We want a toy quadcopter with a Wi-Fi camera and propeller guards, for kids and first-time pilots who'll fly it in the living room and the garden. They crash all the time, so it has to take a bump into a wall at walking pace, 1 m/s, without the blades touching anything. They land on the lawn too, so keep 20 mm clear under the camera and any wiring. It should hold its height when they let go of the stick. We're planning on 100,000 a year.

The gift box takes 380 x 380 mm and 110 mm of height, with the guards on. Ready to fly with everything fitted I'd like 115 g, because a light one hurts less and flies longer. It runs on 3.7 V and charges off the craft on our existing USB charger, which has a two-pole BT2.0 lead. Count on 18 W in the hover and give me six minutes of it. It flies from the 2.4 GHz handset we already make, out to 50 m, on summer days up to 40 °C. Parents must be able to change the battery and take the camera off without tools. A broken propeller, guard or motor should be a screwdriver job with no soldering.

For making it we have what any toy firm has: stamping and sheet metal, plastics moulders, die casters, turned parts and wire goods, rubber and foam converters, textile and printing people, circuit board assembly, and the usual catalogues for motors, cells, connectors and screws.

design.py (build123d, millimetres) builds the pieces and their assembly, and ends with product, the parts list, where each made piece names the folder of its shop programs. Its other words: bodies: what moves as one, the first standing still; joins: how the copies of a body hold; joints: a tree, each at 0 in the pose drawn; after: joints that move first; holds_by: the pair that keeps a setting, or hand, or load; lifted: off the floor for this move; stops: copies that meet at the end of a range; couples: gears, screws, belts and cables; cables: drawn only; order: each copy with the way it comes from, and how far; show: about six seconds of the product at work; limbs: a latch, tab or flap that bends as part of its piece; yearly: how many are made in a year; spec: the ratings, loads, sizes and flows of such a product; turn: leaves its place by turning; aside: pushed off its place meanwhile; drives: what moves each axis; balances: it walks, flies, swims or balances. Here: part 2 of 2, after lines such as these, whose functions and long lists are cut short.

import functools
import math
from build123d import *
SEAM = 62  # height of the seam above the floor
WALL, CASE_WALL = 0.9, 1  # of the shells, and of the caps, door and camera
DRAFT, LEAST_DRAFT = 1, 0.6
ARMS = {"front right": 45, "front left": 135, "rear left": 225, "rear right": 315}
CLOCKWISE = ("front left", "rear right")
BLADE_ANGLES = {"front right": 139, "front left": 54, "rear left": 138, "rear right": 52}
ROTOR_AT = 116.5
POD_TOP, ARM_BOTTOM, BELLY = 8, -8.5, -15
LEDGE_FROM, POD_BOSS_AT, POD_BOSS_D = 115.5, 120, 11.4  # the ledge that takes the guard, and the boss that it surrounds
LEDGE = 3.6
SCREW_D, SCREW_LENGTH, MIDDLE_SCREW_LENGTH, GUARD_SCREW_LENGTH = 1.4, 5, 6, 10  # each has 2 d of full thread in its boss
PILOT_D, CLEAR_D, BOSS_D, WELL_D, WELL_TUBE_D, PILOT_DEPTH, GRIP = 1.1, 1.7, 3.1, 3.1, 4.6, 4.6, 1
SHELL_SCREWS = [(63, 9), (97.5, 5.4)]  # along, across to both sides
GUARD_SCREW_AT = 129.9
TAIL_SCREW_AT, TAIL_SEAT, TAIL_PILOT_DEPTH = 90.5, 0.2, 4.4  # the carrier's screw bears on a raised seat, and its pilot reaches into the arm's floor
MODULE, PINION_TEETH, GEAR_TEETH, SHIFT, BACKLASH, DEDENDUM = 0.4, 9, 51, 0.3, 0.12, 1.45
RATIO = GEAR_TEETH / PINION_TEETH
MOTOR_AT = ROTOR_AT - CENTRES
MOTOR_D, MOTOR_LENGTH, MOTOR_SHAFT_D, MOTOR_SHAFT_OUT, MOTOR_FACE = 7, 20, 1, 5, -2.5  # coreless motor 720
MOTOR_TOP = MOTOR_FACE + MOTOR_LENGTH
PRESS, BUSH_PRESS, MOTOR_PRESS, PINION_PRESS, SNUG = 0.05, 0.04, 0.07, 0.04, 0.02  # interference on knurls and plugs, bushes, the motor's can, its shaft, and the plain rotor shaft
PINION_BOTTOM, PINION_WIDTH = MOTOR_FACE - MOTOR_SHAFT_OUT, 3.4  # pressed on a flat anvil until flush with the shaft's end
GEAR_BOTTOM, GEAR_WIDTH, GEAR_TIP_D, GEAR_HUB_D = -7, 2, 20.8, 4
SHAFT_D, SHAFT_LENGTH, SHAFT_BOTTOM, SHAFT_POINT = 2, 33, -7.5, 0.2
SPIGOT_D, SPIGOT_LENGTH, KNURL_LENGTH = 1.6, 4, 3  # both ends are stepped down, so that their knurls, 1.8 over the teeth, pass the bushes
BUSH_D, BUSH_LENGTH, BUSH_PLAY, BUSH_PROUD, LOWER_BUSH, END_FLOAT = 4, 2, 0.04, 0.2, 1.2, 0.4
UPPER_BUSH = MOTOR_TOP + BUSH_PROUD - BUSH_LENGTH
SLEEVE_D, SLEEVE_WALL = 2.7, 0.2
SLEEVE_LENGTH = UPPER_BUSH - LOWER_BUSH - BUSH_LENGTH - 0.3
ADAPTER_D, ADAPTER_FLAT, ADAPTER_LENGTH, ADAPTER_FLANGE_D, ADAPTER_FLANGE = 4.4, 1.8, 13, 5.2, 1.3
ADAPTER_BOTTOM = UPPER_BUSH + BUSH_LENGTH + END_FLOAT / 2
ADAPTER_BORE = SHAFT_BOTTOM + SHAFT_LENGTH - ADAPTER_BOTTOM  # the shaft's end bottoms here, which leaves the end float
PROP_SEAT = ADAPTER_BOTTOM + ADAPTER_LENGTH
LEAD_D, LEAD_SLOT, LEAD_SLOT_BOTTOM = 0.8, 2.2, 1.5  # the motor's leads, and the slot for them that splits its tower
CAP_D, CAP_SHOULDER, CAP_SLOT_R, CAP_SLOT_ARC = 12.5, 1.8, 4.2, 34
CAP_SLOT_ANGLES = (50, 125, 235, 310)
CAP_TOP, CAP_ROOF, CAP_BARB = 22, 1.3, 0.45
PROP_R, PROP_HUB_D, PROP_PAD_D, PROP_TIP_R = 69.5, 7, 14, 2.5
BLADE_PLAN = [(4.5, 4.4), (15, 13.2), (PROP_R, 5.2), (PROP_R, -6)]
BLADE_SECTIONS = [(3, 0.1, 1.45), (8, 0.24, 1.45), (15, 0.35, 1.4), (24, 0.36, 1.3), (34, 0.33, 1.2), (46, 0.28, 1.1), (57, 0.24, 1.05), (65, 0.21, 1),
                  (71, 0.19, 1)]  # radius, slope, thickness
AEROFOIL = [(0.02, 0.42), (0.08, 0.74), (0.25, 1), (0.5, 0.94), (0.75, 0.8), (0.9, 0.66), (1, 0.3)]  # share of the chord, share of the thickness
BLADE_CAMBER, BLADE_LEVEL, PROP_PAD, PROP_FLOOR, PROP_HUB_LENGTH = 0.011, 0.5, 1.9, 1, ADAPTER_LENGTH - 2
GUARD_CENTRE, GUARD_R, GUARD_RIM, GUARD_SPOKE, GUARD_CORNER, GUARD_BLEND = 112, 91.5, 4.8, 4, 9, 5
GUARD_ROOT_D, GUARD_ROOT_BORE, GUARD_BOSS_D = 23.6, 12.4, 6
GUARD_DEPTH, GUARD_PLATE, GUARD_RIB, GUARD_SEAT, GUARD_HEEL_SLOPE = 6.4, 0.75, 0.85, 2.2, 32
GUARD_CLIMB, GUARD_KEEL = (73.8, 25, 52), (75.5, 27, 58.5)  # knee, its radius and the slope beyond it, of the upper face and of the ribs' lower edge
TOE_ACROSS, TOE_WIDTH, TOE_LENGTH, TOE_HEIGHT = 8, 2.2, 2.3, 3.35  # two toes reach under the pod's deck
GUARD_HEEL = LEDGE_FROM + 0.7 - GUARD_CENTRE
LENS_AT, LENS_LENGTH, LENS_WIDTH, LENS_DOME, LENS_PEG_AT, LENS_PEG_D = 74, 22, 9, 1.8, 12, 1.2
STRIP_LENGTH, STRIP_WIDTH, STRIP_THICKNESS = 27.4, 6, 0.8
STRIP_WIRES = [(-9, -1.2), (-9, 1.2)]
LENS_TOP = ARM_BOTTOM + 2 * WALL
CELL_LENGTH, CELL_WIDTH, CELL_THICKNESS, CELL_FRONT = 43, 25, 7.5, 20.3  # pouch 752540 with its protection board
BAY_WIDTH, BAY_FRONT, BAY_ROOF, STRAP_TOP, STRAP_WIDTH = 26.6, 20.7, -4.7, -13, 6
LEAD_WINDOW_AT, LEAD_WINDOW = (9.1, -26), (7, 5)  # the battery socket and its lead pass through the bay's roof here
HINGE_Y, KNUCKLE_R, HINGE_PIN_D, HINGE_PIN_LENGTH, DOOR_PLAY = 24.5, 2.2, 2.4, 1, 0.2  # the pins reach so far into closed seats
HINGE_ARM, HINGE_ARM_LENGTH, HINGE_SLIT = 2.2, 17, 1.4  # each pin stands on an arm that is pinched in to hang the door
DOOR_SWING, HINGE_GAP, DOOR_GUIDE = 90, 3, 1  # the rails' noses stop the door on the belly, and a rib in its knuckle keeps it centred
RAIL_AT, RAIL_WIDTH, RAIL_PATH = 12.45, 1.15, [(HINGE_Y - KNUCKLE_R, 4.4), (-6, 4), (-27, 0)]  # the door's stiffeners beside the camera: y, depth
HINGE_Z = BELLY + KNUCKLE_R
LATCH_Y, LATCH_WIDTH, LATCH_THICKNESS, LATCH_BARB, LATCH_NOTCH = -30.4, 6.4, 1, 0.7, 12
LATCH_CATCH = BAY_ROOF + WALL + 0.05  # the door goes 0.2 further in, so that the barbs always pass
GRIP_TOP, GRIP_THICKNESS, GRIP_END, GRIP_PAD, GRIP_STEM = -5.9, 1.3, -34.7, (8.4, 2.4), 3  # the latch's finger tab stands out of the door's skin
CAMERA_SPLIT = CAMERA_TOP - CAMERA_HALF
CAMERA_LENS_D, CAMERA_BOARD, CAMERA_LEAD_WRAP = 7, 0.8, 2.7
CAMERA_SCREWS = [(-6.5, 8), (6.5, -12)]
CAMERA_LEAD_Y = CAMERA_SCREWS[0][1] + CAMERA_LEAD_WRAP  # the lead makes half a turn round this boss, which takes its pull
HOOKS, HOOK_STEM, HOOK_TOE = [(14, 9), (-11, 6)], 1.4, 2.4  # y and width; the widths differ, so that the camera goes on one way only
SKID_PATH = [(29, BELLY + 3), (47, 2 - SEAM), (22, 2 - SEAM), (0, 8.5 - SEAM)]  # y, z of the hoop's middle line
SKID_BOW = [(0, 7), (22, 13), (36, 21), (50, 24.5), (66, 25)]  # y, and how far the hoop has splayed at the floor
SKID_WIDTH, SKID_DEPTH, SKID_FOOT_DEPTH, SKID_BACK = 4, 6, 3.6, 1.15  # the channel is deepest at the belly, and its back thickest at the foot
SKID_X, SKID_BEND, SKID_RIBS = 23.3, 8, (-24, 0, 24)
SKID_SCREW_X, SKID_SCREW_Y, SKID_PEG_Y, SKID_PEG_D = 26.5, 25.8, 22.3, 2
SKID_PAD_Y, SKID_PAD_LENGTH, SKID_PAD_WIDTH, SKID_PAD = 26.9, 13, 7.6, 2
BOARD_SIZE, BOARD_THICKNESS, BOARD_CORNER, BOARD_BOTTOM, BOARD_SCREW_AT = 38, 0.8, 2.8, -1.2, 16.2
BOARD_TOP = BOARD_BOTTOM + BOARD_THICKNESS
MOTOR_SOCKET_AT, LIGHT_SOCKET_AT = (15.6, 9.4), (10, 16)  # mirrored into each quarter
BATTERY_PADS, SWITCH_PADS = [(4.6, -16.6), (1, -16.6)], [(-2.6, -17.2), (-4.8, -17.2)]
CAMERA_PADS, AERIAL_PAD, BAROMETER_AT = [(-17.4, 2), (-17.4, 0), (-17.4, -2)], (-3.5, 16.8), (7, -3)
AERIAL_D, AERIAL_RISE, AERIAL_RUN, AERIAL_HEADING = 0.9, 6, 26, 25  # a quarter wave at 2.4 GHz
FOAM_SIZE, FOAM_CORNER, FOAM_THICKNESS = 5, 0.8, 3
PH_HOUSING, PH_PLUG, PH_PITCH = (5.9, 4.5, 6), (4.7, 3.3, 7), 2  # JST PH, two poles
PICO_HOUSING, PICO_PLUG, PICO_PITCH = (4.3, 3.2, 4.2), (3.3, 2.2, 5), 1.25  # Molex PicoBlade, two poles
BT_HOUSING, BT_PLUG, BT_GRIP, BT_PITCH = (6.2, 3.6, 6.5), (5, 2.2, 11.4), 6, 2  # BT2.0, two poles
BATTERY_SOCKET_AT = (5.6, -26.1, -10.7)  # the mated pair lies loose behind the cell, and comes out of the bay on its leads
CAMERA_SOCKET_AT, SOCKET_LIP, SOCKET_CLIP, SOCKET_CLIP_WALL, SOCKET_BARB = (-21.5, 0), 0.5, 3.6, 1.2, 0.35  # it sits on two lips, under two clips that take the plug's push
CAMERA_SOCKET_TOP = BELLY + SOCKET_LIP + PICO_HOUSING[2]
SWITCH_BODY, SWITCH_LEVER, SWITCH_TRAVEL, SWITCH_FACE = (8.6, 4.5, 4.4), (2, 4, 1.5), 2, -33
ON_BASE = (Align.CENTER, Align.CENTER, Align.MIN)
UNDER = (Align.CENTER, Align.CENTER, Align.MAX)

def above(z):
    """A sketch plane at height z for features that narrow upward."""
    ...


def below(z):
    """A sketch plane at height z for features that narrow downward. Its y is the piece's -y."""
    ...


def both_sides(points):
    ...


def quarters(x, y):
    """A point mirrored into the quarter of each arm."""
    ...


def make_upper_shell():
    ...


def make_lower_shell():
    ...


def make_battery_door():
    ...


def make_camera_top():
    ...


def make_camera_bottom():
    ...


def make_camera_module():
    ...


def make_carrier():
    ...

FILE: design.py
def toothed(teeth, shift, tip_r, thinning, dedendum=1.25):
    """A spur gear's outline, 20 degree involutes, with one tooth on +x."""
    pressure, pitch_r = math.radians(20), MODULE * teeth / 2
    base_r, root_r = pitch_r * math.cos(pressure), pitch_r - MODULE * (dedendum - shift)
    involute = lambda angle: math.tan(angle) - angle
    at_base = (MODULE * (math.pi / 2 + 2 * shift * math.tan(pressure)) - thinning) / (2 * pitch_r) + involute(pressure)
    half = lambda r: math.degrees(at_base - involute(math.acos(min(base_r / r, 1))))
    radii = [base_r + (tip_r - base_r) * share for share in (0, 0.2, 0.55, 1)]
    point = lambda r, side: Vector(r, 0).rotate(Axis.Z, side * half(r))
    low = root_r if base_r - root_r > 0.05 else base_r
    with BuildLine() as tooth:
        for side in (-1, 1):
            Spline(*[point(r, side) for r in radii])
            if low < base_r:
                Line(point(low, side), point(base_r, side))
        Line(point(tip_r, -1), point(tip_r, 1))
        Line(point(low, 1), point(low, -1).rotate(Axis.Z, 360 / teeth))
    return Face(Wire([edge.rotate(Axis.Z, k * 360 / teeth) for k in range(teeth) for edge in tooth.edges()]))


def make_pinion():
    with BuildPart() as pinion:
        extrude(toothed(PINION_TEETH, SHIFT, MODULE * (PINION_TEETH / 2 + 1 + SHIFT), 0), amount=PINION_WIDTH, dir=(0, 0, 1))
        with Locations((0, 0, PINION_WIDTH)):
            CounterSinkHole((MOTOR_SHAFT_D - PINION_PRESS) / 2, MOTOR_SHAFT_D / 2 + 0.2, counter_sink_angle=60)
    return pinion.part


def make_main_gear():
    hub_bottom, hub_top = SHAFT_BOTTOM - GEAR_BOTTOM, LOWER_BUSH - END_FLOAT / 2 - GEAR_BOTTOM
    with BuildPart() as gear:
        extrude(toothed(GEAR_TEETH, -SHIFT, GEAR_TIP_D / 2, BACKLASH, DEDENDUM), amount=GEAR_WIDTH, dir=(0, 0, 1))
        with Locations((0, 0, 0), (0, 0, GEAR_WIDTH)):  # the web lies in the middle of the rim
            Cylinder(GEAR_TIP_D / 2 - 1.8, GEAR_WIDTH - WALL, mode=Mode.SUBTRACT)
        with BuildSketch(above(hub_bottom)):
            Circle(GEAR_HUB_D / 2)
        extrude(amount=GEAR_WIDTH / 2 - hub_bottom)
        with BuildSketch(above(GEAR_WIDTH / 2)):
            Circle(GEAR_HUB_D / 2)
        extrude(amount=hub_top - GEAR_WIDTH / 2, taper=DRAFT)
        with PolarLocations(5.6, 6):
            Hole(1.8)
        with Locations((0, 0, hub_top)):  # the shaft's shoulder stops on the step
            Hole((SPIGOT_D - PRESS) / 2)
            CounterSinkHole((SHAFT_D - SNUG) / 2, SHAFT_D / 2 + 0.2, hub_top - hub_bottom - SPIGOT_LENGTH, 60)
    return gear.part


def shaft_profile():
    """Half of the rotor shaft's section, from end to end."""
    end = [(0, 0), (SPIGOT_D / 2 - SHAFT_POINT, 0), (SPIGOT_D / 2, SHAFT_POINT), (SPIGOT_D / 2, SPIGOT_LENGTH), (SHAFT_D / 2, SPIGOT_LENGTH)]
    return end + [(r, SHAFT_LENGTH - z) for r, z in end[::-1]]


def make_rotor_shaft():  # both ends are alike
    with BuildPart() as shaft:
        with BuildSketch(Plane.XZ):
            Polygon(*shaft_profile(), align=None)
        revolve(axis=Axis.Z)
    return shaft.part


def make_bush():
    with BuildPart() as bush:
        Cylinder(BUSH_D / 2, BUSH_LENGTH, align=ON_BASE)
        Hole((SHAFT_D + BUSH_PLAY) / 2)
        chamfer(bush.edges().filter_by(GeomType.CIRCLE), 0.15)
    return bush.part


def make_spacer_sleeve():
    with BuildPart() as sleeve:
        Cylinder(SLEEVE_D / 2, SLEEVE_LENGTH, align=ON_BASE)
        Hole(SLEEVE_D / 2 - SLEEVE_WALL)
    return sleeve.part


def drive_flat(play):
    """The adapter's section at its foot: round with one flat."""
    with BuildSketch() as section:
        Circle(ADAPTER_D / 2 + play)
        with Locations((ADAPTER_FLAT + play, 0)):
            Rectangle(2, 6, align=(Align.MIN, Align.CENTER), mode=Mode.SUBTRACT)
    return section.sketch


def make_propeller_adapter():
    with BuildPart() as adapter:
        Cylinder(ADAPTER_FLANGE_D / 2, ADAPTER_FLANGE, align=ON_BASE)
        with BuildSketch(above(ADAPTER_FLANGE)):
            add(drive_flat(0))
        extrude(amount=ADAPTER_LENGTH - ADAPTER_FLANGE, taper=LEAST_DRAFT)
        chamfer(adapter.faces().sort_by(Axis.Z)[-1].edges(), 0.3)
        with Locations((0, 0, ADAPTER_LENGTH)):
            Hole(PILOT_D / 2, PILOT_DEPTH)
        with Locations(below(0)):
            Hole((SPIGOT_D - PRESS) / 2, ADAPTER_BORE)
            CounterSinkHole((SHAFT_D - SNUG) / 2, SHAFT_D / 2 + 0.2, ADAPTER_BORE - SPIGOT_LENGTH + 0.2, 60)
    return adapter.part


def make_motor_can():
    with BuildPart() as can:
        Cylinder(MOTOR_D / 2, MOTOR_LENGTH, align=ON_BASE)
        fillet(can.edges().group_by(Axis.Z)[0], 0.4)
        Cylinder(1.25, 1)  # nose of the front bearing
        with Locations((0, 0, MOTOR_LENGTH)):
            Cylinder(MOTOR_D / 2 - 0.5, 0.8, mode=Mode.SUBTRACT)  # the brush plate lies inside the rim
        with Locations((0, 0, -0.5)):
            Cylinder(MOTOR_SHAFT_D / 2 + 0.03, MOTOR_LENGTH - 1.5, align=ON_BASE, mode=Mode.SUBTRACT)
    return can.part


def make_motor_shaft():
    with BuildPart() as shaft:
        with Locations((0, 0, -MOTOR_SHAFT_OUT)):
            Cylinder(MOTOR_SHAFT_D / 2, MOTOR_SHAFT_OUT + MOTOR_LENGTH - 3, align=ON_BASE)
        chamfer(shaft.edges().group_by(Axis.Z)[0], 0.1)
    return shaft.part


CAP_CATCH = POD_TOP - WALL - 0.15


def cap_dome(wall=0, roof=0):
    with BuildPart() as cup:
        with BuildSketch(above(CAP_CATCH - 1.2)):
            Circle(CAP_D / 2 - wall)
        extrude(amount=CAP_TOP - roof - CAP_CATCH + 1.2, taper=LEAST_DRAFT)
        fillet(cup.edges().group_by(Axis.Z)[-1], CAP_SHOULDER - wall)
    return cup.part


def cap_web_slot():
    with BuildPart() as slot:
        with BuildSketch(above(CAP_CATCH - 2)):
            Polygon((CAP_D / 2 - 2, -0.75), (CAP_D / 2 + 1, -1.3), (CAP_D / 2 + 1, 1.3), (CAP_D / 2 - 2, 0.75), align=None)
        extrude(amount=MOTOR_TOP + 0.3 - CAP_CATCH + 2, taper=DRAFT)
    return slot.part


def make_motor_cap():
    with BuildPart() as cap:
        add(cap_dome())
        for side in (1, -1):  # barbs under the pod's deck
            with BuildSketch(Plane.YZ):
                Polygon(*[(side * r, z) for r, z in ((CAP_D / 2 - 0.5, CAP_CATCH - 1.2), (CAP_D / 2 - 0.1, CAP_CATCH - 1.2), (CAP_D / 2 + CAP_BARB, CAP_CATCH - 0.2),
                                                     (CAP_D / 2 + CAP_BARB, CAP_CATCH), (CAP_D / 2 - 0.5, CAP_CATCH))][::side], align=None)
            extrude(amount=1, both=True)
        add([cap_dome(CASE_WALL, CAP_ROOF), cap_web_slot()], mode=Mode.SUBTRACT)
        with BuildSketch(below(CAP_TOP - 0.8)):  # studs that keep the motor in its seat
            with Locations((0, 4.2), (0, -4.2)):
                Rectangle(1.1, 2.4)
        extrude(amount=CAP_TOP - 0.8 - MOTOR_TOP, taper=DRAFT)
        with BuildSketch(above(CAP_TOP - CAP_ROOF - 1)):  # cooling slots in the shoulder
            for angle in CAP_SLOT_ANGLES:
                Polygon((0, 0), *[Vector(CAP_D, 0).rotate(Axis.Z, angle + side * CAP_SLOT_ARC / 2) for side in (-1, 1)], align=None)
            Circle(CAP_SLOT_R, mode=Mode.SUBTRACT)
        extrude(amount=CAP_ROOF + 1, mode=Mode.SUBTRACT)
    return cap.part


# ---------------------------------------------------------------- propellers and guards

def blade_level(slope, y):
    """Height of a blade's mean line at y across it."""
    return BLADE_LEVEL - slope * y - BLADE_CAMBER * y * y


def blade():
    """One blade before its plan is cut: twisted and cambered, with a round nose and a thin trailing edge."""
    (x0, y0), (x1, y1), (_, trail), (_, lead) = BLADE_PLAN
    sections = []
    for r, slope, thickness in BLADE_SECTIONS:
        nose = 0.05 - y0 + (lead + y0) * (r + x0) / (PROP_R + x0)
        chord = 0.3 + y1 + (trail - y1) * (r - x1) / (PROP_R - x1) - nose
        skins = [(math.copysign(math.sqrt(along), side), nose + along * chord, side * share * thickness / 2) for side in (-1, 1) for along, share in AEROFOIL]
        marks, points = zip(*[(mark, Vector(r, y, blade_level(slope, y) + lift)) for mark, y, lift in sorted(skins + [(0, nose, 0)])])
        sections.append(Wire([Edge.make_spline(list(points), parameters=list(marks)), Edge.make_line(points[-1], points[0])]))
    return Solid.make_loft(sections)


def blade_pad(half_width=8):
    """The thick middle between the blades, which twists from one into the other."""
    sections = []
    for r, slope in [(-r, -slope) for r, slope, _ in BLADE_SECTIONS[1::-1]] + [row[:2] for row in BLADE_SECTIONS[:2]]:
        arcs = [Edge.make_spline([Vector(r, y, blade_level(slope, y) + share * PROP_PAD) for y in (-half_width, 0, half_width)], parameters=[0, 1, 2]) for share in (0.5, -0.5)]
        sections.append(Wire([*arcs, *(Edge.make_line(arcs[0] @ end, arcs[1] @ end) for end in (0, 1))]))
    return Solid.make_loft(sections) & Cylinder(PROP_PAD_D / 2, 20, mode=Mode.PRIVATE)


@functools.cache
def make_clockwise_propeller():
    hub_top = PROP_FLOOR + 0.8
    with BuildPart() as propeller:
        add(blade_pad())
        with PolarLocations(0, 2):
            add(blade())
        with BuildSketch(above(-12)) as plan:
            Polygon(*BLADE_PLAN[::-1], *[(-x, -y) for x, y in BLADE_PLAN[::-1]], align=None)
            fillet([v for v in plan.vertices() if abs(v.X) > 10], PROP_TIP_R)
        extrude(amount=20, mode=Mode.INTERSECT)
        with BuildSketch(Plane.XZ):  # hub, with the recess for the screw's head
            Polygon((0, -PROP_HUB_LENGTH), (ADAPTER_D / 2 + 0.95, -PROP_HUB_LENGTH), (ADAPTER_D / 2 + 1.07, -1.5), (PROP_HUB_D / 2, BLADE_LEVEL - 0.4),
                    (PROP_HUB_D / 2, hub_top - 0.3), (PROP_HUB_D / 2 - 0.3, hub_top), (0, hub_top), align=None)
        revolve(axis=Axis.Z)
        with BuildSketch(above(ADAPTER_FLANGE - ADAPTER_LENGTH)):
            add(drive_flat(0.04))
        extrude(amount=ADAPTER_LENGTH - ADAPTER_FLANGE, taper=LEAST_DRAFT, mode=Mode.SUBTRACT)
        with Locations((0, 0, hub_top)):
            CounterBoreHole(CLEAR_D / 2, 2, hub_top - PROP_FLOOR)
    return propeller.part


def make_anticlockwise_propeller():
    with BuildPart() as propeller:
        add(make_clockwise_propeller().mirror(Plane.XZ))
    return propeller.part


def guard_face(depth):
    """Level, knee, bend and slope of the face that lies so deep under the guard's upper one."""
    knee, bend, slope = GUARD_CLIMB
    return GUARD_DEPTH - depth, knee + depth * math.tan(math.radians(slope / 2)), bend + depth, slope


def guard_bowl(top, bottom, reach=GUARD_R + 0.5):
    """The bowl between two such faces."""
    with BuildPart() as bowl:
        with BuildSketch(Plane.XZ):
            with BuildLine():
                lines = [FilletPolyline((0, level), (knee, level), (reach, level + (reach - knee) * math.tan(math.radians(slope))), radius=bend) for level, knee, bend, slope in (top, bottom)]
                for end in (0, -1):
                    Line(*[tuple(line.vertices().sort_by(Axis.X)[end]) for line in lines])
            make_face()
        revolve(axis=Axis.Z)
    return bowl.part.rotate(Axis.Z, 180)


def guard_sector(side, spoke, rim):
    """With side 1 the outline of a rim and spokes of these widths, with -1 the two windows between them."""
    with BuildSketch() as sector:
        Circle(GUARD_R - GUARD_RIM / 2 + side * rim / 2)
        with Locations(Location((-side * spoke / math.sqrt(2), 0), -45)):
            Rectangle(120, 120, align=Align.MIN, mode=Mode.INTERSECT)
        fillet([v for v in sector.vertices() if abs(v.Y) > 50], GUARD_CORNER - GUARD_SPOKE / 2 + side * spoke / 2)
        if side < 0:
            Rectangle(2 * GUARD_R, spoke, mode=Mode.SUBTRACT)
            fillet([v for v in sector.vertices() if v.X > 80 and abs(v.Y) < 5], GUARD_BLEND + (GUARD_SPOKE - spoke) / 2)
    return sector.faces().sort_by(Axis.Y)


def guard_frame(spoke, rim, draft=0, height=32):
    """Rim and three spokes as upright walls, of these widths at the ledge; the rim has twice the spokes' draft."""
    grown = 2 * height * math.tan(math.radians(draft))
    with BuildPart() as frame:
        for side, mode in ((1, Mode.ADD), (-1, Mode.SUBTRACT)):
            for low, high in zip(guard_sector(side, spoke, rim), guard_sector(side, spoke + grown, rim + 2 * grown)):
                if draft:
                    loft([low, Pos(0, 0, height) * high], ruled=True, mode=mode)
                else:
                    extrude(low, height, dir=(0, 0, 1), mode=mode)
        with Locations((POD_BOSS_AT - GUARD_CENTRE, 0)):
            Cylinder(GUARD_ROOT_D / 2 - GUARD_PLATE / 2, 3 * height, mode=Mode.SUBTRACT)
    return frame.part


def horseshoe(wall=0):
    """The guard's root round the pod's boss; with wall, the room inside it."""
    with BuildSketch() as shoe:
        with Locations((POD_BOSS_AT - GUARD_CENTRE, 0)):
            Circle(GUARD_ROOT_D / 2 - wall)
            Circle(GUARD_ROOT_BORE / 2 + wall, mode=Mode.SUBTRACT)
            Rectangle(20, GUARD_ROOT_BORE + 2 * wall, align=(Align.MAX, Align.CENTER), mode=Mode.SUBTRACT)
        with Locations((GUARD_HEEL + wall, 0)):
            Rectangle(20, 40, align=(Align.MAX, Align.CENTER), mode=Mode.SUBTRACT)
    return shoe.sketch


def over_heel(depth=0):
    """What lies over the toes and over the slope down to them, from so deep under these."""
    run = 2 * GUARD_DEPTH / math.tan(math.radians(GUARD_HEEL_SLOPE))
    with BuildPart() as wedge:
        with BuildSketch(Plane.XZ):
            with Locations((GUARD_HEEL, TOE_HEIGHT - depth)):
                Polygon((-30, 0), (0, 0), (run, 2 * GUARD_DEPTH), (-30, 2 * GUARD_DEPTH), align=None)
        extrude(amount=60, both=True)
    return wedge.part


def make_guard():
    screw = GUARD_SCREW_AT - GUARD_CENTRE
    with BuildPart() as hollow:  # the root is cored out from below, between the spokes' ribs
        with BuildSketch():
            add(horseshoe(GUARD_RIB))
            with PolarLocations(0, 2, -45, 180):
                Rectangle(GUARD_ROOT_D, GUARD_RIB + 0.2, align=(Align.MIN, Align.CENTER), mode=Mode.SUBTRACT)
            with Locations((screw, 0)):
                Rectangle(GUARD_ROOT_BORE, WELL_D + 2 * WALL, mode=Mode.SUBTRACT)
        extrude(amount=GUARD_DEPTH - WALL, taper=LEAST_DRAFT)
        add(over_heel(WALL + 0.1), mode=Mode.SUBTRACT)
    with BuildPart() as guard:
        add(guard_frame(GUARD_SPOKE, GUARD_RIM) & guard_bowl(guard_face(0), guard_face(GUARD_PLATE)))
        add(guard_frame(GUARD_RIB, 0, LEAST_DRAFT) & guard_bowl(guard_face(GUARD_PLATE / 2), (0, *GUARD_KEEL)))
        with BuildSketch(below(GUARD_DEPTH)):
            add(horseshoe())
            with Locations((screw, 0)):
                Circle(GUARD_BOSS_D / 2)
        extrude(amount=GUARD_DEPTH, taper=DRAFT)
        add([hollow.part, over_heel()], mode=Mode.SUBTRACT)
        for side in (1, -1):  # toes
            with BuildSketch(Plane.XZ.offset(side * TOE_ACROSS)):
                with Locations((GUARD_HEEL, 0)):
                    Polygon((-TOE_LENGTH, 0), (0.4, 0), (0.4, TOE_HEIGHT), (0.8 - TOE_LENGTH, TOE_HEIGHT), (-TOE_LENGTH, TOE_HEIGHT - 0.2), align=None)
            extrude(amount=TOE_WIDTH / 2, both=True)
        with BuildSketch(below(GUARD_DEPTH)):
            with Locations((screw, 0)):
                Circle(WELL_D / 2 + 0.05)
        extrude(amount=GUARD_DEPTH - GUARD_SEAT, taper=LEAST_DRAFT, mode=Mode.SUBTRACT)
        with Locations((screw, 0, GUARD_SEAT)):
            Hole(CLEAR_D / 2, GUARD_SEAT)
    return guard.part


# ---------------------------------------------------------------- skids and lights

def skid_inboard(out=0, out_at_floor=0):
    """All that lies inboard of the skid's open face, or of a face so far outside that at the belly and at the floor."""
    bow, sections = [(-y, x) for y, x in SKID_BOW[:0:-1]] + SKID_BOW, []
    for share in (-0.4, 1.4):
        points = [Vector(SKID_X + out + share * (x + out_at_floor - out), y, BELLY - share * (SEAM + BELLY)) for y, x in bow]
        back = [points[-1], *[Vector(0, p.Y, p.Z) for p in (points[-1], points[0])], points[0]]
        sections.append(Wire([Edge.make_spline(points, parameters=[y for y, _ in bow]), *(Edge.make_line(a, b) for a, b in zip(back, back[1:]))]))
    return Solid.make_loft(sections, True)


def hoop(width, reach=18):
    """The hoop as seen from the side, drawn out across the craft with draft; it has this width where it meets the floor."""
    with BuildLine() as path:
        Polyline(*SKID_PATH, *[(-y, z) for y, z in SKID_PATH[-2::-1]])
        fillet([v for v in path.vertices() if abs(v.X) > 40], SKID_BEND)
        fillet([v for v in path.vertices() if abs(v.X) < 25], 4 * SKID_BEND)
    middle, lean = SKID_X + SKID_BOW[1][1], math.tan(math.radians(LEAST_DRAFT))
    return Solid.make_loft([Plane.YZ.offset(middle + x) * path.wire().offset_2d(width / 2 - x * lean) for x in (-reach, reach)], True)


def skid_channel(more=0):
    """The hollow of the hoop, open inboard."""
    return hoop(SKID_WIDTH - 2 * WALL + 2 * more) & skid_inboard(SKID_DEPTH - WALL + more, SKID_FOOT_DEPTH - SKID_BACK + more)


def make_skid():
    back = skid_inboard(SKID_DEPTH, SKID_FOOT_DEPTH)
    with BuildPart() as channel:
        add(skid_channel())
        with Locations(*[(0, y, -SEAM) for y in SKID_RIBS]):
            Box(4 * SKID_X, 0.8, 30, mode=Mode.SUBTRACT)
    with BuildPart() as skid:
        add(hoop(SKID_WIDTH) & back)
        fillet(skid.faces().sort_by(Axis.X)[-1].edges(), 1)
        add(channel.part, mode=Mode.SUBTRACT)
        with BuildSketch(Plane.YZ.offset(SKID_X - 0.5)):  # pads
            with Locations((SKID_PAD_Y, BELLY), (-SKID_PAD_Y, BELLY)):
                Rectangle(SKID_PAD_LENGTH, 2 * SKID_PAD + 0.06)
        extrude(amount=SKID_PAD_WIDTH + 0.5, taper=LEAST_DRAFT)
        add(skid_inboard(), mode=Mode.SUBTRACT)
        split(bisect_by=above(BELLY), keep=Keep.BOTTOM)
        with Locations(*[(x, y, BELLY) for x, y in both_sides([(SKID_SCREW_X, SKID_PEG_Y)])]):
            Cylinder(SKID_PEG_D / 2, 1.4, align=ON_BASE)
        chamfer(skid.edges().group_by(Axis.Z)[-1], 0.3)
        with Locations(*[(x, y, BELLY) for x, y in both_sides([(SKID_SCREW_X, SKID_SCREW_Y)])]):
            Hole(CLEAR_D / 2, SKID_PAD + 0.1)
    return skid.part


def make_lens():
    depth = 2 * WALL + LENS_DOME
    with BuildPart() as lens:
        with BuildSketch(below(0)):
            SlotOverall(2 * LENS_PEG_AT + 3.4, LENS_WIDTH + 1.6)
        extrude(amount=WALL)
        for wall, mode in ((0, Mode.ADD), (1, Mode.SUBTRACT)):
            with BuildPart(mode=mode) as bowl:
                with BuildSketch(below(0)):
                    SlotOverall(LENS_LENGTH + 0.1 - 2 * wall, LENS_WIDTH + 0.1 - 2 * wall)
                extrude(amount=depth - wall, taper=2 * DRAFT)
                fillet(bowl.edges().group_by(Axis.Z)[0], LENS_DOME - wall)
        with Locations((LENS_PEG_AT, 0), (-LENS_PEG_AT, 0)):
            Cylinder(LENS_PEG_D / 2, 1.5, align=ON_BASE)
        chamfer(lens.edges().group_by(Axis.Z)[-1], 0.2)
    return lens.part


def make_light_strip():
    with BuildPart() as strip:
        with BuildSketch():
            RectangleRounded(STRIP_LENGTH, STRIP_WIDTH, 1.5)
            with Locations((LENS_PEG_AT, 0), (-LENS_PEG_AT, 0)):
                Circle(LENS_PEG_D / 2 + 0.1, mode=Mode.SUBTRACT)
        extrude(amount=STRIP_THICKNESS)
    return strip.part


# ---------------------------------------------------------------- electrics and screws

def make_main_board():
    with BuildPart() as board:
        with BuildSketch():
            RectangleRounded(BOARD_SIZE, BOARD_SIZE, BOARD_CORNER)
            with Locations(*quarters(BOARD_SCREW_AT, BOARD_SCREW_AT)):
                Circle(CLEAR_D / 2, mode=Mode.SUBTRACT)
        extrude(amount=BOARD_THICKNESS)
    return board.part


def make_barometer_foam():
    with BuildPart() as foam:
        with BuildSketch():
            RectangleRounded(FOAM_SIZE, FOAM_SIZE, FOAM_CORNER)
        extrude(amount=FOAM_THICKNESS)
    return foam.part


def make_aerial():
    with BuildPart() as aerial:
        with BuildLine(Plane.XZ):
            FilletPolyline((0, 0), (0, AERIAL_RISE), (AERIAL_RUN, AERIAL_RISE), radius=3)
        with BuildSketch():
            Circle(AERIAL_D / 2)
        sweep()
    return aerial.part


def plug_section(plug, more):
    """A plug's section with the rib that keys it."""
    with BuildSketch() as section:
        Rectangle(plug[0] + more, plug[1])
        with Locations((0, plug[1] / 2)):
            Rectangle(1, 0.6)
    return section.sketch


def socket(housing, plug, more=0):
    """A shrouded socket, mouth up; more: the pitch of each further pole."""
    with BuildPart() as shroud:
        Box(housing[0] + more, *housing[1:], align=ON_BASE)
        with BuildSketch(above(1.2)):
            add(plug_section(plug, more))
        extrude(amount=housing[2], mode=Mode.SUBTRACT)
    return shroud.part


def plug(housing, size, more=0, grip=0.8):
    """The plug as it sits in that socket, with a flange or grip for the fingers."""
    with BuildPart() as body:
        with BuildSketch(above(1.2)):
            add(plug_section(size, more + PRESS))
        extrude(amount=size[2])
        with Locations((0, 0, 1.2 + size[2])):
            Box(housing[0] + more, housing[1], grip, align=UNDER)
    return body.part


def make_ph_socket():
    return socket(PH_HOUSING, PH_PLUG)


def make_ph_plug():
    return plug(PH_HOUSING, PH_PLUG)


def make_battery_socket():
    return socket(BT_HOUSING, BT_PLUG)


def make_battery_plug():
    return plug(BT_HOUSING, BT_PLUG, grip=BT_GRIP)


def make_light_socket():
    return socket(PICO_HOUSING, PICO_PLUG)


def make_light_plug():
    return plug(PICO_HOUSING, PICO_PLUG)


def make_camera_socket():
    return socket(PICO_HOUSING, PICO_PLUG, PICO_PITCH)


def make_camera_plug():
    return plug(PICO_HOUSING, PICO_PLUG, PICO_PITCH)


def make_battery():
    with BuildPart() as cell:
        Box(CELL_WIDTH, CELL_LENGTH, CELL_THICKNESS, align=(Align.CENTER, Align.MAX, Align.MIN))
        fillet(cell.edges().filter_by(Axis.Y), 2.2)
        fillet(cell.edges().group_by(Axis.Y)[0] + cell.edges().group_by(Axis.Y)[-1], 0.9)
    return cell.part


def make_switch_body():
    with BuildPart() as body:
        Box(*SWITCH_BODY, align=(Align.CENTER, Align.MIN, Align.CENTER))
        Box(SWITCH_LEVER[0] + SWITCH_TRAVEL + 0.1, 2, SWITCH_LEVER[2] + 0.2, mode=Mode.SUBTRACT)
        with Locations((0, SWITCH_BODY[1], 0)), GridLocations(SWITCH_TRAVEL, 0, 3, 1):
            Box(0.6, 2.5, 0.4, align=(Align.CENTER, Align.MIN, Align.CENTER))
    return body.part


def make_switch_lever():
    with BuildPart() as lever:
        with Locations((0, 0.95, 0)):
            Box(SWITCH_LEVER[0], SWITCH_LEVER[1] + 0.95, SWITCH_LEVER[2], align=(Align.CENTER, Align.MAX, Align.CENTER))
    return lever.part


def make_screw(length):
    with BuildPart() as screw:
        with BuildSketch(Plane.XZ) as half:
            Polygon((0, -length), (0.15, -length), (SCREW_D / 2, 0.8 * SCREW_D - length), (SCREW_D / 2, 0), (1.35, 0), (1.35, 1.16), (0, 1.16), align=None)
            fillet(half.vertices().group_by(Axis.Y)[-1].sort_by(Axis.X)[-1], 0.5)
        revolve(axis=Axis.Z)
        with BuildSketch(below(1.16)):  # cross recess
            Rectangle(1.6, 0.4)
            Rectangle(0.4, 1.6)
        extrude(amount=0.6, mode=Mode.SUBTRACT)
    return screw.part


# ---------------------------------------------------------------- places

BODY = Pos(0, 0, SEAM)
FLIP = Rot(180, 0, 0)
ON_ARM = [BODY * Rot(0, 0, angle) for angle in ARMS.values()]
ON_ROTOR = [arm * Pos(ROTOR_AT, 0) for arm in ON_ARM]
ON_MOTOR = [arm * Pos(MOTOR_AT, 0) for arm in ON_ARM]
ON_CLOCKWISE_MOTOR, ON_ANTICLOCKWISE_MOTOR = ([motor for name, motor in zip(ARMS, ON_MOTOR) if (name in CLOCKWISE) == hand] for hand in (True, False))
ON_BLADE = {name: Pos(rotor.position) * Rot(0, 0, BLADE_ANGLES[name]) for name, rotor in zip(ARMS, ON_ROTOR)}
MOTOR_SOCKETS = [BODY * Location((x, y, BOARD_TOP), math.copysign(90, x)) for x, y in quarters(*MOTOR_SOCKET_AT)]
LIGHT_SOCKETS = [BODY * Location((x, y, BOARD_TOP), 180 * (y > 0)) for x, y in quarters(*LIGHT_SOCKET_AT)]
BATTERY_SOCKET = BODY * Pos(*BATTERY_SOCKET_AT) * Rot(0, -90, 0)
CAMERA_SOCKET = BODY * Location((*CAMERA_SOCKET_AT, CAMERA_SOCKET_TOP), 90) * FLIP

if __name__ == "__main__":
    carrier, cap, guard, skid, lens, strip = make_carrier(), make_motor_cap(), make_guard(), make_skid(), make_lens(), make_light_strip()
    can, motor_shaft, pinion, gear, shaft = make_motor_can(), make_motor_shaft(), make_pinion(), make_main_gear(), make_rotor_shaft()
    bush, sleeve, adapter = make_bush(), make_spacer_sleeve(), make_propeller_adapter()
    clockwise, anticlockwise = make_clockwise_propeller(), make_anticlockwise_propeller()
    ph_socket, ph_plug, light_socket, light_plug = make_ph_socket(), make_ph_plug(), make_light_socket(), make_light_plug()
    screw, middle_screw, long_screw = make_screw(SCREW_LENGTH), make_screw(MIDDLE_SCREW_LENGTH), make_screw(GUARD_SCREW_LENGTH)
    assembly = Compound(children=[
        BODY * make_lower_shell(),  # Lower shell-1
        BODY * make_upper_shell(),  # Upper shell-1
        *[rotor * carrier for rotor in ON_ROTOR],  # Carrier
        *[rotor * Pos(0, 0, z) * bush for z in (LOWER_BUSH, UPPER_BUSH) for rotor in ON_ROTOR],  # Bush
        *[rotor * Pos(0, 0, LOWER_BUSH + BUSH_LENGTH) * sleeve for rotor in ON_ROTOR],  # Spacer sleeve
        *[rotor * Pos(0, 0, SHAFT_BOTTOM) * shaft for rotor in ON_ROTOR],  # Rotor shaft
        *[rotor * Pos(0, 0, GEAR_BOTTOM) * gear for rotor in ON_ROTOR],  # Main gear

        *[blade * Pos(0, 0, ADAPTER_BOTTOM) * adapter for blade in ON_BLADE.values()],  # Propeller adapter
        *[motor * Pos(0, 0, MOTOR_FACE) * can for motor in ON_CLOCKWISE_MOTOR],  # Clockwise motor can
        *[motor * Pos(0, 0, MOTOR_FACE) * motor_shaft for motor in ON_CLOCKWISE_MOTOR],  # Clockwise motor shaft
        *[motor * Pos(0, 0, MOTOR_FACE) * can for motor in ON_ANTICLOCKWISE_MOTOR],  # Anticlockwise motor can
        *[motor * Pos(0, 0, MOTOR_FACE) * motor_shaft for motor in ON_ANTICLOCKWISE_MOTOR],  # Anticlockwise motor shaft
        *[motor * Pos(0, 0, PINION_BOTTOM) * pinion for motor in ON_MOTOR],  # Pinion
        *[motor * cap for motor in ON_MOTOR],  # Motor cap
        ON_BLADE["front right"] * Pos(0, 0, PROP_SEAT) * anticlockwise,  # Front right propeller-1
        ON_BLADE["front left"] * Pos(0, 0, PROP_SEAT) * clockwise,  # Front left propeller-1
        ON_BLADE["rear left"] * Pos(0, 0, PROP_SEAT) * anticlockwise,  # Rear left propeller-1
        ON_BLADE["rear right"] * Pos(0, 0, PROP_SEAT) * clockwise,  # Rear right propeller-1
        *[blade * Pos(0, 0, PROP_SEAT + PROP_FLOOR) * screw for blade in ON_BLADE.values()],  # Hub screw
        *[arm * Pos(GUARD_CENTRE, 0, LEDGE) * guard for arm in ON_ARM],  # Guard
        *[arm * Pos(GUARD_SCREW_AT, 0, LEDGE + GUARD_SEAT) * long_screw for arm in ON_ARM],  # Guard screw
        *[arm * Pos(x, y, -GRIP) * FLIP * screw for arm in ON_ARM for x, y in both_sides(SHELL_SCREWS)],  # Shell screw
        *[arm * Pos(TAIL_SCREW_AT, 0, MOTOR_FACE + TAIL_SEAT) * screw for arm in ON_ARM],  # Carrier screw
        *[arm * Pos(LENS_AT, 0, LENS_TOP) * lens for arm in ON_ARM[:2]],  # Front lens
        *[arm * Pos(LENS_AT, 0, LENS_TOP) * lens for arm in ON_ARM[2:]],  # Rear lens
        *[arm * Pos(LENS_AT, 0, LENS_TOP + STRIP_THICKNESS) * FLIP * strip for arm in ON_ARM],  # Light strip
        *[BODY * Rot(0, 0, angle) * skid for angle in (0, 180)],  # Skid
        *[BODY * Pos(x, y, BELLY - SKID_PAD) * FLIP * middle_screw for x, y in quarters(SKID_SCREW_X, SKID_SCREW_Y)],  # Skid screw
        BODY * Pos(0, 0, BOARD_BOTTOM) * make_main_board(),  # Main board-1
        *[BODY * Pos(x, y, BOARD_TOP) * screw for x, y in quarters(BOARD_SCREW_AT, BOARD_SCREW_AT)],  # Board screw
        BODY * Pos(*BAROMETER_AT, BOARD_TOP) * make_barometer_foam(),  # Barometer foam-1
        BODY * Location((*AERIAL_PAD, BOARD_TOP), AERIAL_HEADING) * make_aerial(),  # Aerial-1
        *[place * ph_socket for place in MOTOR_SOCKETS],  # Motor socket
        *[place * ph_plug for place in MOTOR_SOCKETS],  # Motor plug
        *[place * light_socket for place in LIGHT_SOCKETS],  # Light socket
        *[place * light_plug for place in LIGHT_SOCKETS],  # Light plug
        BODY * Pos(0, SWITCH_FACE, 0) * make_switch_body(),  # Switch body-1
        BODY * Pos(-SWITCH_TRAVEL / 2, SWITCH_FACE, 0) * make_switch_lever(),  # Switch lever-1
        BODY * Pos(0, CELL_FRONT, STRAP_TOP) * make_battery(),  # Battery-1
        BATTERY_SOCKET * make_battery_socket(),  # Battery socket-1
        BATTERY_SOCKET * make_battery_plug(),  # Battery plug-1
        BODY * make_battery_door(),  # Battery door-1
        BODY * make_camera_top(),  # Camera case top-1
        BODY * make_camera_bottom(),  # Camera case bottom-1
        BODY * make_camera_module(),  # Camera module-1
        *[BODY * Pos(x, y, CAMERA_SPLIT - CAMERA_BOARD - GRIP) * FLIP * middle_screw for x, y in CAMERA_SCREWS],  # Camera screw
        CAMERA_SOCKET * make_camera_socket(),  # Camera socket-1
        CAMERA_SOCKET * make_camera_plug(),  # Camera plug-1
    ])

# ---------------------------------------------------------------- wiring


def copies(name, first=1, last=4):
    return [f"{name}-{k}" for k in range(first, last + 1)]


def spot(place, *point):
    return list((place * Pos(*point)).position)


def run(place, *steps, body="frame"):
    """Points of a cable, each with the way it heads there, given in the coordinates of place."""
    return [[body, spot(place, *point), list((Vector(spot(place, *way)) - place.position).normalized())] for point, way in steps]


def wire(d, colour, *runs):
    return {"d": d, "finish": f"{colour} pvc", "through": [point for part in runs for point in part]}


UP, DOWN, OUT = (0, 0, 1), (0, 0, -1), (1, 0, 0)
PH_TOP, PICO_TOP = 1.2 + PH_PLUG[2], 1.2 + PICO_PLUG[2]


def arm_wires(k, name):
    arm, hand, wires = ON_ARM[k], 1 if k % 2 else -1, []
    beside = MOTOR_AT - MOTOR_D / 2 - LEAD_D  # down the tower's slot
    for side, colour in zip((1, -1), ("blue", "red") if name in CLOCKWISE else ("black", "white")):  # red or white is plus
        y, pole = 0.45 * side, side * PH_PITCH / 2
        wires.append(wire(LEAD_D, colour, run(MOTOR_SOCKETS[k], ((pole, 0, PH_TOP), UP)),
                          run(arm, ((22, 4.4 * hand + 0.7 * side, 11.6), OUT), ((50, y, 5), (1, 0, -0.15)), ((beside - 4, y, 1.5), OUT), ((beside, y, 5.5), UP), ((beside, y, MOTOR_TOP - 0.4), UP),
                              ((beside + 2.4, 2 * y, MOTOR_TOP + 2), (1, 0.3 * side, 0)), ((beside + 4.8, 3 * y, MOTOR_TOP - 0.4), DOWN))))
    for side, colour, (x, y) in zip((-1, 1), ("red", "black"), STRIP_WIRES):
        wires.append(wire(0.6, colour, run(LIGHT_SOCKETS[k], ((-side * PICO_PITCH / 2, 0, PICO_TOP), UP)),
                          run(arm, ((22, -4.2 * hand + 0.5 * side, 9), OUT), ((46, y, -2), (1, 0, -0.2)), ((LENS_AT + x - 3, y, -2.9), OUT), ((LENS_AT + x, y, LENS_TOP + STRIP_THICKNESS), DOWN))))
    return wires


def battery_wires():
    """The cell's own leads make one turn in the bay's corner. The craft's lie in a loop in the hull, so that the pair can be drawn 30 out of the bay."""
    (x, y, z), wires = BATTERY_SOCKET_AT, []
    for side, colour, pad in zip((1, -1), ("red", "black"), BATTERY_PADS):
        pole, tail, apart = z + side * BT_PITCH / 2, x - 1.2 - BT_PLUG[2], 0.75 * side
        wires.append(wire(1.4, colour, run(BODY, ((tail, y, pole), (-1, 0, 0)), ((-12.1, y - 3, -8.9 + apart), (0, -1, 0.4)), ((-8.8 + apart / 2, y - 5.9, -7 + apart), (1, 0, 0.1)),
                                           ((-5.8 + apart, y - 2, -6.2), (0, 1, 0)), ((-5.8 + apart, CELL_FRONT - CELL_LENGTH, -6.8), (0, 1, -0.3)))))
        wires.append(wire(1.4, colour, run(BODY, ((x, y, pole), OUT), ((10.7 - apart, y, BAY_ROOF), UP), ((10.7 - apart, y, 2), UP), ((3, y - 0.5, 9.3 - apart), (-1, 0, 0)),
                                           ((-6, y, 10 - apart), (-1, 0.1, 0)), ((-11 + apart, y + 5, 10.5 - apart), (0, 1, 0)), ((-5, pad[1] - apart, 10), (1, 0, 0)), ((*pad, 3), DOWN), ((*pad, BOARD_TOP), DOWN))))
    return wires


def body_wires():
    (cx, cy), wires = CAMERA_SOCKET_AT, []
    for pin, (x, y) in zip((SWITCH_TRAVEL, 0), SWITCH_PADS):  # the switch is on with its lever to the right
        wires.append(wire(0.6, "yellow", run(BODY, ((pin, SWITCH_FACE + SWITCH_BODY[1] + 2.5, 0), (0, 1, 0.3)), ((pin - 0.5, -22.5, 3.5), (-0.2, 0.3, 1)), ((x + 1.2, y - 2.5, 6.5), (-0.6, 1, 0)), ((x, y, BOARD_TOP), DOWN))))
    for k, colour, (x, y) in zip((1, 0, -1), ("red", "yellow", "black"), CAMERA_PADS):
        pole, wrap, level = cy + k * PICO_PITCH, CAMERA_LEAD_WRAP + 0.65 * k, CAMERA_SPLIT + 0.32
        wires.append(wire(0.6, colour, run(BODY, ((cx, pole, CAMERA_SOCKET_TOP), UP), ((cx - 5, pole, 2), UP), ((cx - 0.5, y, 7), OUT), ((x, y, BOARD_TOP), DOWN))))
        wires.append(wire(0.6, colour, run(BODY, ((cx, pole, CAMERA_SOCKET_TOP - PICO_TOP), DOWN), ((cx + 0.9 * k, cy, -31), DOWN), ((cx + 0.9 * k, CAMERA_LEAD_Y / 2, -36.5), (0, 1, 0))),
                          run(BODY * Pos(*CAMERA_SCREWS[0], level), ((-13, wrap, -7), UP), ((-7, wrap, 0), OUT), ((0, wrap, 0), OUT), ((wrap, 0, 0), (0, -1, 0)),
                              ((0, -wrap, 0), (-1, 0, 0)), ((-2, -wrap, 0), (-1, 0, 0)), body="door")))
    return wires


# ---------------------------------------------------------------- the product

# A motor's hand is seen on its shaft. It hangs shaft down and drives through one mesh, so each propeller takes the motor of its own hand
MOTOR = "brushed coreless motor 7 x 20, shaft 1, 3.7 V, 48000 rpm"
MOTOR_HANDS = {"Clockwise": f"{MOTOR}, CW, red and blue leads", "Anticlockwise": f"{MOTOR}, CCW, white and black leads"}
MOTORS = [[f"{'Clockwise' if name in CLOCKWISE else 'Anticlockwise'} motor {part}-{k // 2 + 1}" for part in ("can", "shaft")] for k, name in enumerate(ARMS)]
SWITCH = "slide switch SPDT, 8.6 x 4.4, 2 mm travel, lever 4, red, without frame legs, 0.1 A"
MOTOR_RATED, MOTOR_PEAK, MOTOR_RPM, GEAR_EFFICIENCY = 0.00094, 0.00137, 29500, 0.9  # N m at 1.4 A and at the board's limit of 2 A; speed with this propeller on a charged cell
PROPELLERS = [f"{name.capitalize()} propeller-1" for name in ARMS]
SPIN = {name: -1 if name in CLOCKWISE else 1 for name in ARMS}


def made(folder, material, finish):
    return {"folder": folder, "material": material, "finish": finish}


def bought(name, material, finish, grams):
    return {"bought": name, "material": material, "finish": finish, "grams": grams}


def put(names, way=UP, travel=40):
    return {"put": names if isinstance(names, list) else [names], "from": list(way), "travel": travel}


def drive_steps(k):
    return [{"group": f"spindle {k}", "steps": [{"put": [f"Rotor shaft-{k}"]}, put(f"Main gear-{k}", DOWN, 15)]},
            {"group": f"motor {k}", "steps": [{"put": MOTORS[k - 1]}, put(f"Pinion-{k}", DOWN, 10)]},
            {"group": f"drive {k}", "steps": [{"put": [f"Carrier-{k}"]}, put(f"Bush-{k}", DOWN, 25), put(f"Spacer sleeve-{k}", UP, 20), put(f"Bush-{k + 4}", UP, 10),
                                             put(f"@spindle {k}", DOWN, 55), put(f"Propeller adapter-{k}", UP, 15), put(f"@motor {k}", UP, 30)]},
            put(f"@drive {k}", UP, 30)]


def hinge_arm(name, side):
    """One of the door's two arms, which is pinched in until its pin is free of the seat."""
    root, reach = HINGE_Y - HINGE_ARM_LENGTH + 0.6, sorted(side * x for x in (BAY_WIDTH / 2 - DOOR_PLAY - HINGE_ARM - HINGE_SLIT / 2, BAY_WIDTH))
    return {"name": f"{name} hinge arm", "of": "Battery door-1", "box": [[reach[0], root, BELLY - 5], [reach[1], HINGE_Y + 3, HINGE_Z + 3]],
            "at": spot(BODY, side * RAIL_AT, root, BELLY), "axis": [0, 0, side], "range": [0, 4]}


def spun(turns):
    return {f"{name} rotor": 360 * turns for name in ARMS}


product = {
    "name": "Toy quadcopter drone with propeller guards and camera",
    "yearly": 100000,
    "pieces": {
        "Lower shell": made("lower_shell", "ABS", "#26242e plastic"),
        "Upper shell": made("upper_shell", "ABS", "#26242e plastic"),
        "Motor cap": made("motor_cap", "ABS", "#26242e plastic"),
        "Battery door": made("battery_door", "ABS", "#26242e plastic"),
        "Camera case top": made("camera_top", "ABS", "#26242e plastic"),
        "Camera case bottom": made("camera_bottom", "ABS", "#26242e plastic"),
        "Front right propeller": made("anticlockwise_propeller", "PP", "#f0d80a plastic"),
        "Front left propeller": made("clockwise_propeller", "PP", "#f0d80a plastic"),
        "Rear left propeller": made("anticlockwise_propeller", "PP", "#2c2a34 plastic"),
        "Rear right propeller": made("clockwise_propeller", "PP", "#2c2a34 plastic"),
        "Guard": made("guard", "PP", "#26242e plastic"),
        "Skid": made("skid", "PP", "#26242e plastic"),
        "Carrier": made("carrier", "PA6-GF30", "#26242e plastic"),
        "Pinion": made("pinion", "PA6", "white plastic"),
        "Main gear": made("main_gear", "acetal (POM)", "white plastic"),
        "Propeller adapter": made("propeller_adapter", "acetal (POM)", "white plastic"),
        "Rotor shaft": made("rotor_shaft", "stainless steel 420", "steel"),
        "Spacer sleeve": made("spacer_sleeve", "stainless steel 304", "steel"),
        "Front lens": made("lens", "PS", "#e8482c plastic"),
        "Rear lens": made("lens", "PS", "#22b07a plastic"),
        "Light strip": made("light_strip", "FR4", "white"),
        "Main board": made("main_board", "FR4", "red"),
        "Barometer foam": made("barometer_foam", "foam", "black foam"),
        "Bush": bought(f"sintered bronze bush {SHAFT_D} x {BUSH_D} x {BUSH_LENGTH}, oil filled", "sintered bronze", "bronze", 0.13),
        **{f"{hand} motor can": bought(motor, "steel, nickel plated", "nickel", 3.31) for hand, motor in MOTOR_HANDS.items()},
        **{f"{hand} motor shaft": bought(motor, "stainless steel", "steel", 0.18) for hand, motor in MOTOR_HANDS.items()},
        "Battery": bought("lithium polymer pouch cell 752540, 3.7 V, 0.5 Ah, 25 C, with protection board", "foil pouch, lithium polymer", "silver foil", 15),
        "Camera module": bought("Wi-Fi camera module with lens and aerial, 3.7 V, 0.7 W", "circuit board", "black plastic", 2.6),
        "Aerial": bought("wire aerial, 2.4 GHz, 31 long, insulated", "copper", "grey pvc", 0.04),
        "Switch body": bought(SWITCH, "zinc steel", "zinc steel", 0.37),
        "Switch lever": bought(SWITCH, "pom", "#b02030 plastic", 0.04),
        "Motor socket": bought("JST PH board socket B2B-PH-K, 2 poles, 2 A", "nylon", "white plastic", 0.13),
        "Motor plug": bought("JST PH plug PHR-2, 2 poles, 2 A", "nylon", "white plastic", 0.1),
        "Light socket": bought("PicoBlade board socket 53047-0210, 2 poles, 1 A", "nylon", "white plastic", 0.05),
        "Light plug": bought("PicoBlade plug 51021-0200, 2 poles, 1 A", "nylon", "white plastic", 0.04),
        "Battery socket": bought("BT2.0 line socket, 2 poles, 9 A, on the craft's leads", "nylon", "white plastic", 0.3),
        "Battery plug": bought("BT2.0 plug, 2 poles, 9 A, on the cell's leads", "nylon", "white plastic", 0.3),
        "Camera socket": bought("PicoBlade socket 53047-0310, 3 poles, 1 A, with sleeved leads soldered to its pins", "nylon", "white plastic", 0.07),
        "Camera plug": bought("PicoBlade plug 51021-0300, 3 poles, 1 A", "nylon", "white plastic", 0.05),
        "Guard screw": {"bought": f"TAPPING {SCREW_D}x{GUARD_SCREW_LENGTH}", "finish": "blackened steel"},
        **{name: {"bought": f"TAPPING {SCREW_D}x{MIDDLE_SCREW_LENGTH}"} for name in ("Skid screw", "Camera screw")},
        **{name: {"bought": f"TAPPING {SCREW_D}x{SCREW_LENGTH}"} for name in ("Hub screw", "Shell screw", "Carrier screw", "Board screw")},
    },
    "bodies": {
        "frame": ["Lower shell-1"],
        **{f"{name} rotor": [PROPELLERS[k - 1], f"Hub screw-{k}", f"Propeller adapter-{k}", f"Rotor shaft-{k}", f"Main gear-{k}"] for k, name in enumerate(ARMS, 1)},
        **{f"{name} armature": [MOTORS[k - 1][1], f"Pinion-{k}"] for k, name in enumerate(ARMS, 1)},
        "door": ["Battery door-1", "Camera case top-1", "Camera case bottom-1", "Camera module-1", *copies("Camera screw", 1, 2)],
        "switch": ["Switch lever-1"],
    },
    "joins": [
        # The plugs hold by their contacts and friction locks, and pull out by hand
        *[[f"{a}-{k}", f"{b}-{k}", how] for k in range(1, 5) for a, b, how in (
            ("Bush", "Carrier", "press"), ("Main gear", "Rotor shaft", "press"), ("Propeller adapter", "Rotor shaft", "press"),
            ("Motor plug", "Motor socket", "press"), ("Light plug", "Light socket", "press"))],
        *[join for k, (can, shaft) in enumerate(MOTORS, 1) for join in ([f"Bush-{k + 4}", f"Carrier-{k}", "press"], [can, f"Carrier-{k}", "press"], [f"Pinion-{k}", shaft, "press"])],
        *[[cap, "Upper shell-1", "snap"] for cap in copies("Motor cap")],
        *[join for lens, strip in zip(copies("Front lens", 1, 2) + copies("Rear lens", 1, 2), copies("Light strip")) for join in ([lens, "Lower shell-1", "glue"], [strip, lens, "glue"])],
        *[[part, "Main board-1", "solder"] for part in copies("Motor socket") + copies("Light socket") + ["Aerial-1"]],
        ["Barometer foam-1", "Main board-1", "glue"],  # self-adhesive round its rim
        ["Battery plug-1", "Battery socket-1", "press"],
        ["Camera socket-1", "Lower shell-1", "snap"], ["Camera plug-1", "Camera socket-1", "press"],
        ["Camera case top-1", "Battery door-1", "snap"],  # it slides onto two hooks, and a detent keeps it there
    ],
    "joints": [
        *[{"name": f"{name} rotor", "type": "hinge", "on": "frame", "moves": f"{name} rotor", "at": spot(rotor, 0, 0, 10), "axis": [0, 0, SPIN[name]]} for name, rotor in zip(ARMS, ON_ROTOR)],
        *[{"name": f"{name} motor", "type": "hinge", "on": "frame", "moves": f"{name} armature", "at": spot(motor, 0, 0, MOTOR_FACE), "axis": [0, 0, SPIN[name]]} for name, motor in zip(ARMS, ON_MOTOR)],
        {"name": "door", "type": "hinge", "on": "frame", "moves": "door", "at": spot(BODY, 0, HINGE_Y, HINGE_Z), "axis": [1, 0, 0], "range": [0, DOOR_SWING],
         "after": {"latch": 6}, "holds_by": ["latch", "Lower shell-1"], "lifted": True},  # the cell is changed with the craft in hand
        {"name": "switch", "type": "slide", "on": "frame", "moves": "switch", "at": spot(BODY, 0, SWITCH_FACE, 0), "axis": [1, 0, 0], "range": [0, SWITCH_TRAVEL]},
    ],
    "limbs": [{"name": "latch", "of": "Battery door-1", "box": [[-GRIP_PAD[0] / 2 - 0.5, GRIP_END - 0.3, -12.3], [GRIP_PAD[0] / 2 + 0.5, LATCH_Y + 1.2, LATCH_CATCH + 1.5]],
               "at": spot(BODY, 0, LATCH_Y + LATCH_THICKNESS / 2, -12.3), "axis": [-1, 0, 0], "range": [0, 6]},
              *[hinge_arm(name, side) for name, side in (("right", 1), ("left", -1))]],
    "stops": [{"joint": "door", "at": DOOR_SWING, "between": ["right hinge arm", "Lower shell-1"]},
              *[{"joint": "switch", "at": end, "between": ["Switch lever-1", "Switch body-1"]} for end in (0, SWITCH_TRAVEL)]],
    "couples": [{"follows": f"{name} motor", "drive": f"{name} rotor", "ratio": -RATIO, "between": [f"Pinion-{k}", f"Main gear-{k}"]} for k, name in enumerate(ARMS, 1)],
    "drives": [{"joint": f"{name} rotor", "by": MOTORS[k - 1], "rated": MOTOR_RATED * RATIO * GEAR_EFFICIENCY,
                "peak": MOTOR_PEAK * RATIO * GEAR_EFFICIENCY, "speed": 6 * MOTOR_RPM / RATIO} for k, name in enumerate(ARMS, 1)],
    "balances": True,
    # Rails. Battery: 3.7 V from the pouch cell, 4.8 A in hover and 7 A at full throttle, through its plug, the 1.4 mm leads and a fuse of 10 A on the main board.
    # Switched: 3.7 V, 0.33 A, through a resettable fuse of 0.75 A and a MOSFET that the slide switch turns on by the two yellow wires. Logic: 2.8 V, 50 mA, from the regulator.
    # Each motor, 1.1 A in hover and 1.6 A at full throttle: a low-side MOSFET, a shunt and a Schottky diode on the battery rail, by its pair and JST PH plug.
    # Blocked, a motor would draw 4 A. The controller reads each shunt in every pulse, shortens the pulses to hold 2 A, and stops all four if one stays there for half a second.
    # With the switch off, resistors hold the gates low.
    # Each light strip, 18 mA: the switched rail and one MOSFET for all four, by its pair and PicoBlade plug.
    # Camera, 0.2 A: the switched rail and a serial line, by three wires and the socket in the belly.
    # The inertial sensor and the barometer (I2C) and the receiver (SPI, grey wire aerial) are on the main board. The cell is charged outside the craft.
    "cables": [*[cable for k, name in enumerate(ARMS) for cable in arm_wires(k, name)], *battery_wires(), *body_wires()],
    "order": [
        {"put": ["Lower shell-1"]},
        put(copies("Front lens", 1, 2) + copies("Rear lens", 1, 2), UP, 15),
        put(copies("Light strip"), UP, 15),
        *[step for k in range(1, 5) for step in drive_steps(k)],
        put(copies("Carrier screw"), UP, 25),
        # The leads of the switch and of the battery and camera sockets are soldered into the board on the bench; the three hang on it, and are seated after it
        {"group": "board", "steps": [{"put": ["Main board-1"]}, put(copies("Motor socket") + copies("Light socket"), UP, 10), put(["Aerial-1", "Barometer foam-1"], UP, 10)]},
        put("@board", UP, 15),
        put(copies("Board screw"), UP, 20),
        {"group": "switch", "steps": [{"put": ["Switch body-1", "Switch lever-1"]}]},
        put("@switch", UP, 10),
        put("Camera socket-1", UP, 20),
        {"put": ["Battery socket-1"], "path": [[LEAD_WINDOW_AT[0] - BATTERY_SOCKET_AT[0] + BT_HOUSING[2] / 2, 0, 0], [0, 0, 20]]},
        put(copies("Motor plug") + copies("Light plug"), UP, 15),
        put("Upper shell-1", UP, 45),
        put(copies("Shell screw", 1, 16), DOWN, 25),
        put(copies("Motor cap"), UP, 35),
        *[{"put": [guard], "path": [list(Vector(TOE_LENGTH, 0).rotate(Axis.Z, angle)), [0, 0, 40]]} for guard, angle in zip(copies("Guard"), ARMS.values())],
        put(copies("Guard screw"), UP, 40),
        put(PROPELLERS, UP, 20),
        put(copies("Hub screw"), UP, 15),
        {**put("Battery-1", (0, -1, 0), 65), "aside": {"Battery socket-1": [0, 0, -15]}},
        {"put": ["Battery plug-1"], "path": [[1 - BT_HOUSING[2], 0, 0], [0, 0, -15]]},
        {**put("Battery door-1", DOWN, 12), "turn": {"at": spot(BODY, 0, HINGE_Y, HINGE_Z), "axis": [1, 0, 0], "angle": DOOR_SWING}},  # with its hinge's arms pinched in
        {"group": "camera", "steps": [{"put": ["Camera case top-1"]}, put("Camera module-1", DOWN, 12), put("Camera case bottom-1", DOWN, 15), put(copies("Camera screw", 1, 2), DOWN, 15)]},
        {"put": ["@camera"], "path": [[0, HOOK_TOE + 0.2, 0], [0, 0, -15]]},
        put("Camera plug-1", DOWN, 15),
        put(copies("Skid", 1, 2), DOWN, 20),
        put(copies("Skid screw"), DOWN, 20),
    ],
    "show": [{"move": {"switch": SWITCH_TRAVEL}, "seconds": 0.5}, {"light": True, "move": spun(1), "seconds": 1.2}, {"move": spun(9), "seconds": 3.6, "steady": True},
             {"move": spun(10), "seconds": 1}],
    "spec": {"size": [340, 340, 100], "grams": 115, "volts": 3.7, "watts": 18, "run_hours": 0.1, "use": "toy, outdoor"},
}
